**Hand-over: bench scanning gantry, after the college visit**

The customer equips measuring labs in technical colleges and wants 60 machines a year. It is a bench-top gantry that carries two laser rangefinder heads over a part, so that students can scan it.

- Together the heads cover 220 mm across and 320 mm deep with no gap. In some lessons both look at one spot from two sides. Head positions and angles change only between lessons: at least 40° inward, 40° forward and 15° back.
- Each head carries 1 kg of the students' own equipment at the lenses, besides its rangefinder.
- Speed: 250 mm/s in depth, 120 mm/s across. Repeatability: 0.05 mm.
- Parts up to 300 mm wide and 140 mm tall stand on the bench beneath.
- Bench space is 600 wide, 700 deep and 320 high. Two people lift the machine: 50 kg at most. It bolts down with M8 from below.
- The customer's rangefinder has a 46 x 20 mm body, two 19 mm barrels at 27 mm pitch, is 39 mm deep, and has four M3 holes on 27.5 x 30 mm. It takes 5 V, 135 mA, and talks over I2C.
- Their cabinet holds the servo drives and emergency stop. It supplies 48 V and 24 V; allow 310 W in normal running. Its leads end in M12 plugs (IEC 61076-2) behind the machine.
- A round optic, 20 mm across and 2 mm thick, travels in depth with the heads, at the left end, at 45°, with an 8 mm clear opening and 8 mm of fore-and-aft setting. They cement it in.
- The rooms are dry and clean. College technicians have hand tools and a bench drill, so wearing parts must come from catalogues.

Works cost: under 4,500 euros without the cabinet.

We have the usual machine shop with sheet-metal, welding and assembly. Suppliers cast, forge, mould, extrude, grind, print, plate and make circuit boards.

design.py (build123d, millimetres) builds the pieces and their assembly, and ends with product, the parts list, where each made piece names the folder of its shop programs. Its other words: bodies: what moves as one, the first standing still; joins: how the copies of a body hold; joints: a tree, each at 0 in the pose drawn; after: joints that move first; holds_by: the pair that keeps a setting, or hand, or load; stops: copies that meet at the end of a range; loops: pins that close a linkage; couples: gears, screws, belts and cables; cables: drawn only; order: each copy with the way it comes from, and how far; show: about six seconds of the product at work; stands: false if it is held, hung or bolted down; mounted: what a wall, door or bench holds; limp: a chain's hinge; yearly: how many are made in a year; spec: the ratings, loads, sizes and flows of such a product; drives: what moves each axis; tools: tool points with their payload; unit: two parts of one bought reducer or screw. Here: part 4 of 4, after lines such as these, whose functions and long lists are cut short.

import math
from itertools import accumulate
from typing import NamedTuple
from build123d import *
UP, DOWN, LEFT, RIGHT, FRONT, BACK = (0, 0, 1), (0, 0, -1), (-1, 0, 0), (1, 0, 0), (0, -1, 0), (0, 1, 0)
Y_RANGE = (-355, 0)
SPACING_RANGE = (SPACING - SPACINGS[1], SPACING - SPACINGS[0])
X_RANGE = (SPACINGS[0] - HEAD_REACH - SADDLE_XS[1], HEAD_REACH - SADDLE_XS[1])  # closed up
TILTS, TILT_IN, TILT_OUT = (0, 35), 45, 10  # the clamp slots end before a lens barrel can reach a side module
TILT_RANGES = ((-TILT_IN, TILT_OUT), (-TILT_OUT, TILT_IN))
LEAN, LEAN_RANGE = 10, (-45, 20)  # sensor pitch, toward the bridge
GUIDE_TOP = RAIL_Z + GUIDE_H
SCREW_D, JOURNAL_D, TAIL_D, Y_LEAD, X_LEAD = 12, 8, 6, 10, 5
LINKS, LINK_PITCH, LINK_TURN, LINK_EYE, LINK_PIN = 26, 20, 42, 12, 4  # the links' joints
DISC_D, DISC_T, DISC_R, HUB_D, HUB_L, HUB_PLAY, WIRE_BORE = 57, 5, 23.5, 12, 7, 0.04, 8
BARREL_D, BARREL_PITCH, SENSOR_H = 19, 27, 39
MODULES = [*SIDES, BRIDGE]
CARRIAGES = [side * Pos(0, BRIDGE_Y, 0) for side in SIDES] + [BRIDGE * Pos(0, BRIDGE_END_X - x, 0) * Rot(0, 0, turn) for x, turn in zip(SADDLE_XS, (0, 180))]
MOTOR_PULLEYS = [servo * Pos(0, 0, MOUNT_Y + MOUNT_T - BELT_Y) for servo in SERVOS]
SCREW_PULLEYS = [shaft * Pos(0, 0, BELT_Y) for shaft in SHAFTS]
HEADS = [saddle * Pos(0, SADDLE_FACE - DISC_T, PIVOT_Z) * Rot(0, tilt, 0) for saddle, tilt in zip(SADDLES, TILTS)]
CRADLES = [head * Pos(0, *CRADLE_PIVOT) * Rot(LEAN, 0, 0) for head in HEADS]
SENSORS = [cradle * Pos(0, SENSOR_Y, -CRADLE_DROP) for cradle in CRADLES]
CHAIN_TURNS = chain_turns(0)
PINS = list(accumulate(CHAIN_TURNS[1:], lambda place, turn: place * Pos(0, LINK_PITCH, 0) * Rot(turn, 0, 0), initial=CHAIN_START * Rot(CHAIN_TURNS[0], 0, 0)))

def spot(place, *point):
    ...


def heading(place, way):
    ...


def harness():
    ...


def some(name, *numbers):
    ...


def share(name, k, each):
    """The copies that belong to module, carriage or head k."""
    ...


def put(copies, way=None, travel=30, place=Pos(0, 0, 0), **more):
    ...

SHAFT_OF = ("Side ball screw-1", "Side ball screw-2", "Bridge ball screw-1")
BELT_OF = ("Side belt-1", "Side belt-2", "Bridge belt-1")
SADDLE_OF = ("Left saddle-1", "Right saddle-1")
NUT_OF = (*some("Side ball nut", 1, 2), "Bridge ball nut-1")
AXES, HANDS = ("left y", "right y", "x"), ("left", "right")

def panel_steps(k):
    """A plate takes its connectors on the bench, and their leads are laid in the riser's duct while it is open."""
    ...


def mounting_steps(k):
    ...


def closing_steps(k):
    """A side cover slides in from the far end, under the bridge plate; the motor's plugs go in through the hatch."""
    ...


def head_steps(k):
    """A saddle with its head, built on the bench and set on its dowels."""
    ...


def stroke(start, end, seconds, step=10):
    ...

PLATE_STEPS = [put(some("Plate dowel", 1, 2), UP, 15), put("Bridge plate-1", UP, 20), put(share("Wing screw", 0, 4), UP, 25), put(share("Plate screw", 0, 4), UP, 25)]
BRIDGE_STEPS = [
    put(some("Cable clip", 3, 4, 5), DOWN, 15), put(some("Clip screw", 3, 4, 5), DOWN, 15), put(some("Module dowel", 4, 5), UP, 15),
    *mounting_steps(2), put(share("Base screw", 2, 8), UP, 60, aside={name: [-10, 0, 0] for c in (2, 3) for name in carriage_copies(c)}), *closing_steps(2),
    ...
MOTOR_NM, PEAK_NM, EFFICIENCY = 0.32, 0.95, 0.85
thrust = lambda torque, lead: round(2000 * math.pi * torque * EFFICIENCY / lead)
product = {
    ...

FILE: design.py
    "joints": [
        {"name": "y", "type": "slide", "on": "frame", "moves": "bridge", "at": spot(CARRIAGES[0], 0, 0, GUIDE_TOP), "axis": BACK, "range": Y_RANGE},
        {"name": "x", "type": "slide", "on": "bridge", "moves": "right saddle", "at": spot(CARRIAGES[3], 0, 0, GUIDE_TOP), "axis": RIGHT, "range": X_RANGE,
         "after": {"spacing": SPACING_RANGE[1]}},
        {"name": "spacing", "type": "slide", "on": "right saddle", "moves": "left saddle", "at": spot(CARRIAGES[2], 0, 0, GUIDE_TOP), "axis": RIGHT, "range": SPACING_RANGE,
         "holds_by": ["Tie bar-1", "Switch flag-3"]},
        *[{"name": f"{axis} {what}", "type": "hinge", "on": "bridge" if k == 2 else "frame", "moves": f"{axis} {what}", "at": spot(places[k], 0, 0, 0), "axis": heading(MODULES[k], BACK)}
          for k, axis in enumerate(AXES) for what, places in (("screw", SCREW_PULLEYS), ("rotor", MOTOR_PULLEYS))],
        *[{"name": f"{hand} tilt", "type": "hinge", "on": f"{hand} saddle", "moves": f"{hand} head", "at": spot(HEADS[k], 0, DISC_T, 0), "axis": BACK,
           "range": [a - TILTS[k] for a in TILT_RANGES[k]], "holds_by": [f"Head disc-{k + 1}", SADDLE_OF[k]]} for k, hand in enumerate(HANDS)],
        *[{"name": f"{hand} pitch", "type": "hinge", "on": f"{hand} head", "moves": f"{hand} cradle", "at": spot(CRADLES[k], 0, 0, 0), "axis": heading(HEADS[k], RIGHT),
           "range": [a - LEAN for a in LEAN_RANGE], "holds_by": [f"Fibre washer-{2 * k + 1}", f"Left head bracket-{k + 1}"]} for k, hand in enumerate(HANDS)],
        *[{"name": f"link {k + 1}", "type": "hinge", "on": f"link {k}" if k else "frame", "moves": f"link {k + 1}", "at": spot(PINS[k], 0, 0, 0), "axis": LEFT,
           "range": [-CHAIN_TURNS[k], LINK_TURN - CHAIN_TURNS[k]], "limp": True} for k in range(LINKS)],
    ],
    "loops": [{"between": [f"link {LINKS}", "bridge"], "at": spot(PINS[-1], 0, 0, 0), "axis": LEFT}],
    "stops": [
        *[{"joint": "spacing", "at": at, "between": [screw, "Tie bar-1"]} for at, screw in zip(SPACING_RANGE, some("Tie screw", 2, 1))],
        *[{"joint": f"{hand} tilt", "at": a - TILTS[k], "between": [f"Clamp screw-{2 * k + 1}", SADDLE_OF[k]]} for k, hand in enumerate(HANDS) for a in TILT_RANGES[k]],
        *[{"joint": f"{hand} pitch", "at": a - LEAN, "between": [f"Stop pin-{2 * k + 1}", f"Left head bracket-{k + 1}"]} for k, hand in enumerate(HANDS) for a in LEAN_RANGE],
    ],
    "couples": [
        *[{"follows": f"{AXES[k]} screw", "drive": "y", "ratio": -360 / Y_LEAD, "between": [SHAFT_OF[k], NUT_OF[k]], "unit": True} for k in (0, 1)],
        {"follows": "x screw", "drive": "x", "ratio": 360 / X_LEAD, "between": [SHAFT_OF[2], NUT_OF[2]], "unit": True},
        *[{"follows": f"{axis} rotor", "drive": f"{axis} screw", "between": [f"Motor pulley-{k + 1}", f"Screw pulley-{k + 1}"], "belt": BELT_OF[k]} for k, axis in enumerate(AXES)],
    ],
    # The one X servo moves both saddles. Y has a servo on each side, run in step; both trip if the sides differ by 0.2 mm, and their home switches square the bridge.
    "drives": [
        *[{"joint": "y", "by": [f"Servo stator-{n}", f"Servo rotor-{n}"], "rated": thrust(MOTOR_NM, Y_LEAD), "peak": thrust(PEAK_NM, Y_LEAD), "speed": 300, "brake": False} for n in (1, 2)],
        {"joint": "x", "by": ["Servo stator-3", "Servo rotor-3"], "rated": thrust(MOTOR_NM, X_LEAD), "peak": thrust(PEAK_NM, X_LEAD), "speed": 150, "brake": False},
    ],
    # The 1 kg is what a saddle may carry besides its head; it is hung at the lenses
    "tools": [{"on": f"Rangefinder-{k + 1}", "at": spot(SENSORS[k], 0, 0, -SENSOR_H), "payload_kg": 1} for k in range(2)],
    # Rails, all from the cabinet through the connectors on the risers' ends:
    #   Motor power, three servo drives on 48 V 10 A, 3 A rated and 9 A peak each, set to 2 A continuous, on twisted 3 x 0.5 mm2 without a screen (cores 1.6, 5.2 over the jacket):
    #     left Y on Power connector-1, right Y on -2, X on -3 through the chain, each to its Motor plug. The motors have no brakes.
    #   Encoders, serial, 5 V 0.1 A each from their drives, on two pairs under one screen (cores 0.8, 4.5 over the jacket):
    #     Encoder connector-1, -2, and -3 through the chain, each to its Encoder plug.
    #   24 V 2 A control supply: the Y limit and home switches, 15 mA each, to controller inputs by their plugs and the two Switch distributors;
    #     the head board, 0.2 A, fused at 0.5 A, by Signal connector-1 and the chain to J1, on four pairs of 0.08 mm2 under one screen (cores 0.8, 5.2 over the jacket):
    #     supply, the two X limits, clock and data. The X switches plug into J4 to J6. All switches are normally closed, so a loose plug reads as tripped.
    #   5 V 1 A from the board's converter: the rangefinders, 135 mA each, on J2 and J3. Their I2C bus ends on the board, at a PCA9615,
    #     and goes on by J1 as two terminated differential pairs to its like in the cabinet; a PCA9536 on it enables each sensor and reads the X home switch.
    #   The three cables in the chain and the two head cables are of a grade that flexes at five diameters, and lies fixed at three.
    #   The emergency stop and its safety relay, on the cabinet, take the torque off all three drives.
    "cables": harness(),
    # The right module's base screws are tightened only after the bridge plate has been run from end to end.
    # The chain's links snap together by their cheeks, with no straight way in
    "order": [
        put(["Riser-1", "Riser-2"]), put(some("Module dowel", 1, 2, 3), UP, 15), *panel_steps(0), *panel_steps(1),
        *mounting_steps(0), put(share("Base screw", 0, 8), UP, 60), *mounting_steps(1), *PLATE_STEPS, put(share("Base screw", 1, 8), UP, 60), *closing_steps(0), *closing_steps(1),
        put(some("Switch distributor", 1, 2), RIGHT, 20), put(share("Distributor screw", 0, 4), RIGHT, 30), put(share("Switch plug", 0, 6), UP, 15),
        put(some("Hatch cover", 1, 2), RIGHT, 20), put(share("Hatch screw", 0, 6), RIGHT, 20), put(share("Riser clip", 0, 3), RIGHT, 20), put(share("Riser clip screw", 0, 3), RIGHT, 20),
        put("Chain tray-1", RIGHT, 30), put(share("Tray screw", 0, 3), RIGHT, 60), put("Wear strip-1", UP, 60), put(some("Strip screw", 1, 2), UP, 20),
        *BRIDGE_STEPS, *head_steps(0), *head_steps(1),
        {"group": "chain", "steps": [put("Fixed chain end-1"), *[put(link, in_place="opened") for link in (*share("Chain link", 0, LINKS), "Moving chain end-1")]]},
        put("@chain", RIGHT, 50), put(some("Fixed chain screw", 1, 2), UP, 18), put(some("Moving chain screw", 1, 2), DOWN, 15),
        put("Cable clamp-1", UP, 15), put("Cable clamp-2", UP, 15), put(some("Fixed clamp screw", 1, 2), UP, 28),
        put("Cable clamp-3", DOWN, 15), put("Cable clamp-4", DOWN, 15), put(some("Moving clamp screw", 1, 2), DOWN, 20),
    ],
    "show": [{"move": {"spacing": SPACING_RANGE[1]}, "seconds": 0.7}, *stroke((0, 0), (-350, X_RANGE[0]), 2.2), *stroke((-350, X_RANGE[0]), (-170, X_RANGE[1]), 1.5),
             *stroke((-170, X_RANGE[1]), (0, 0), 1.1), {"move": {"spacing": 0}, "seconds": 0.5}],
    "stands": False,
    "mounted": ["Riser-1", "Riser-2"],
    "spec": {"grams": 43000, "volts": 48, "watts": 310},
}
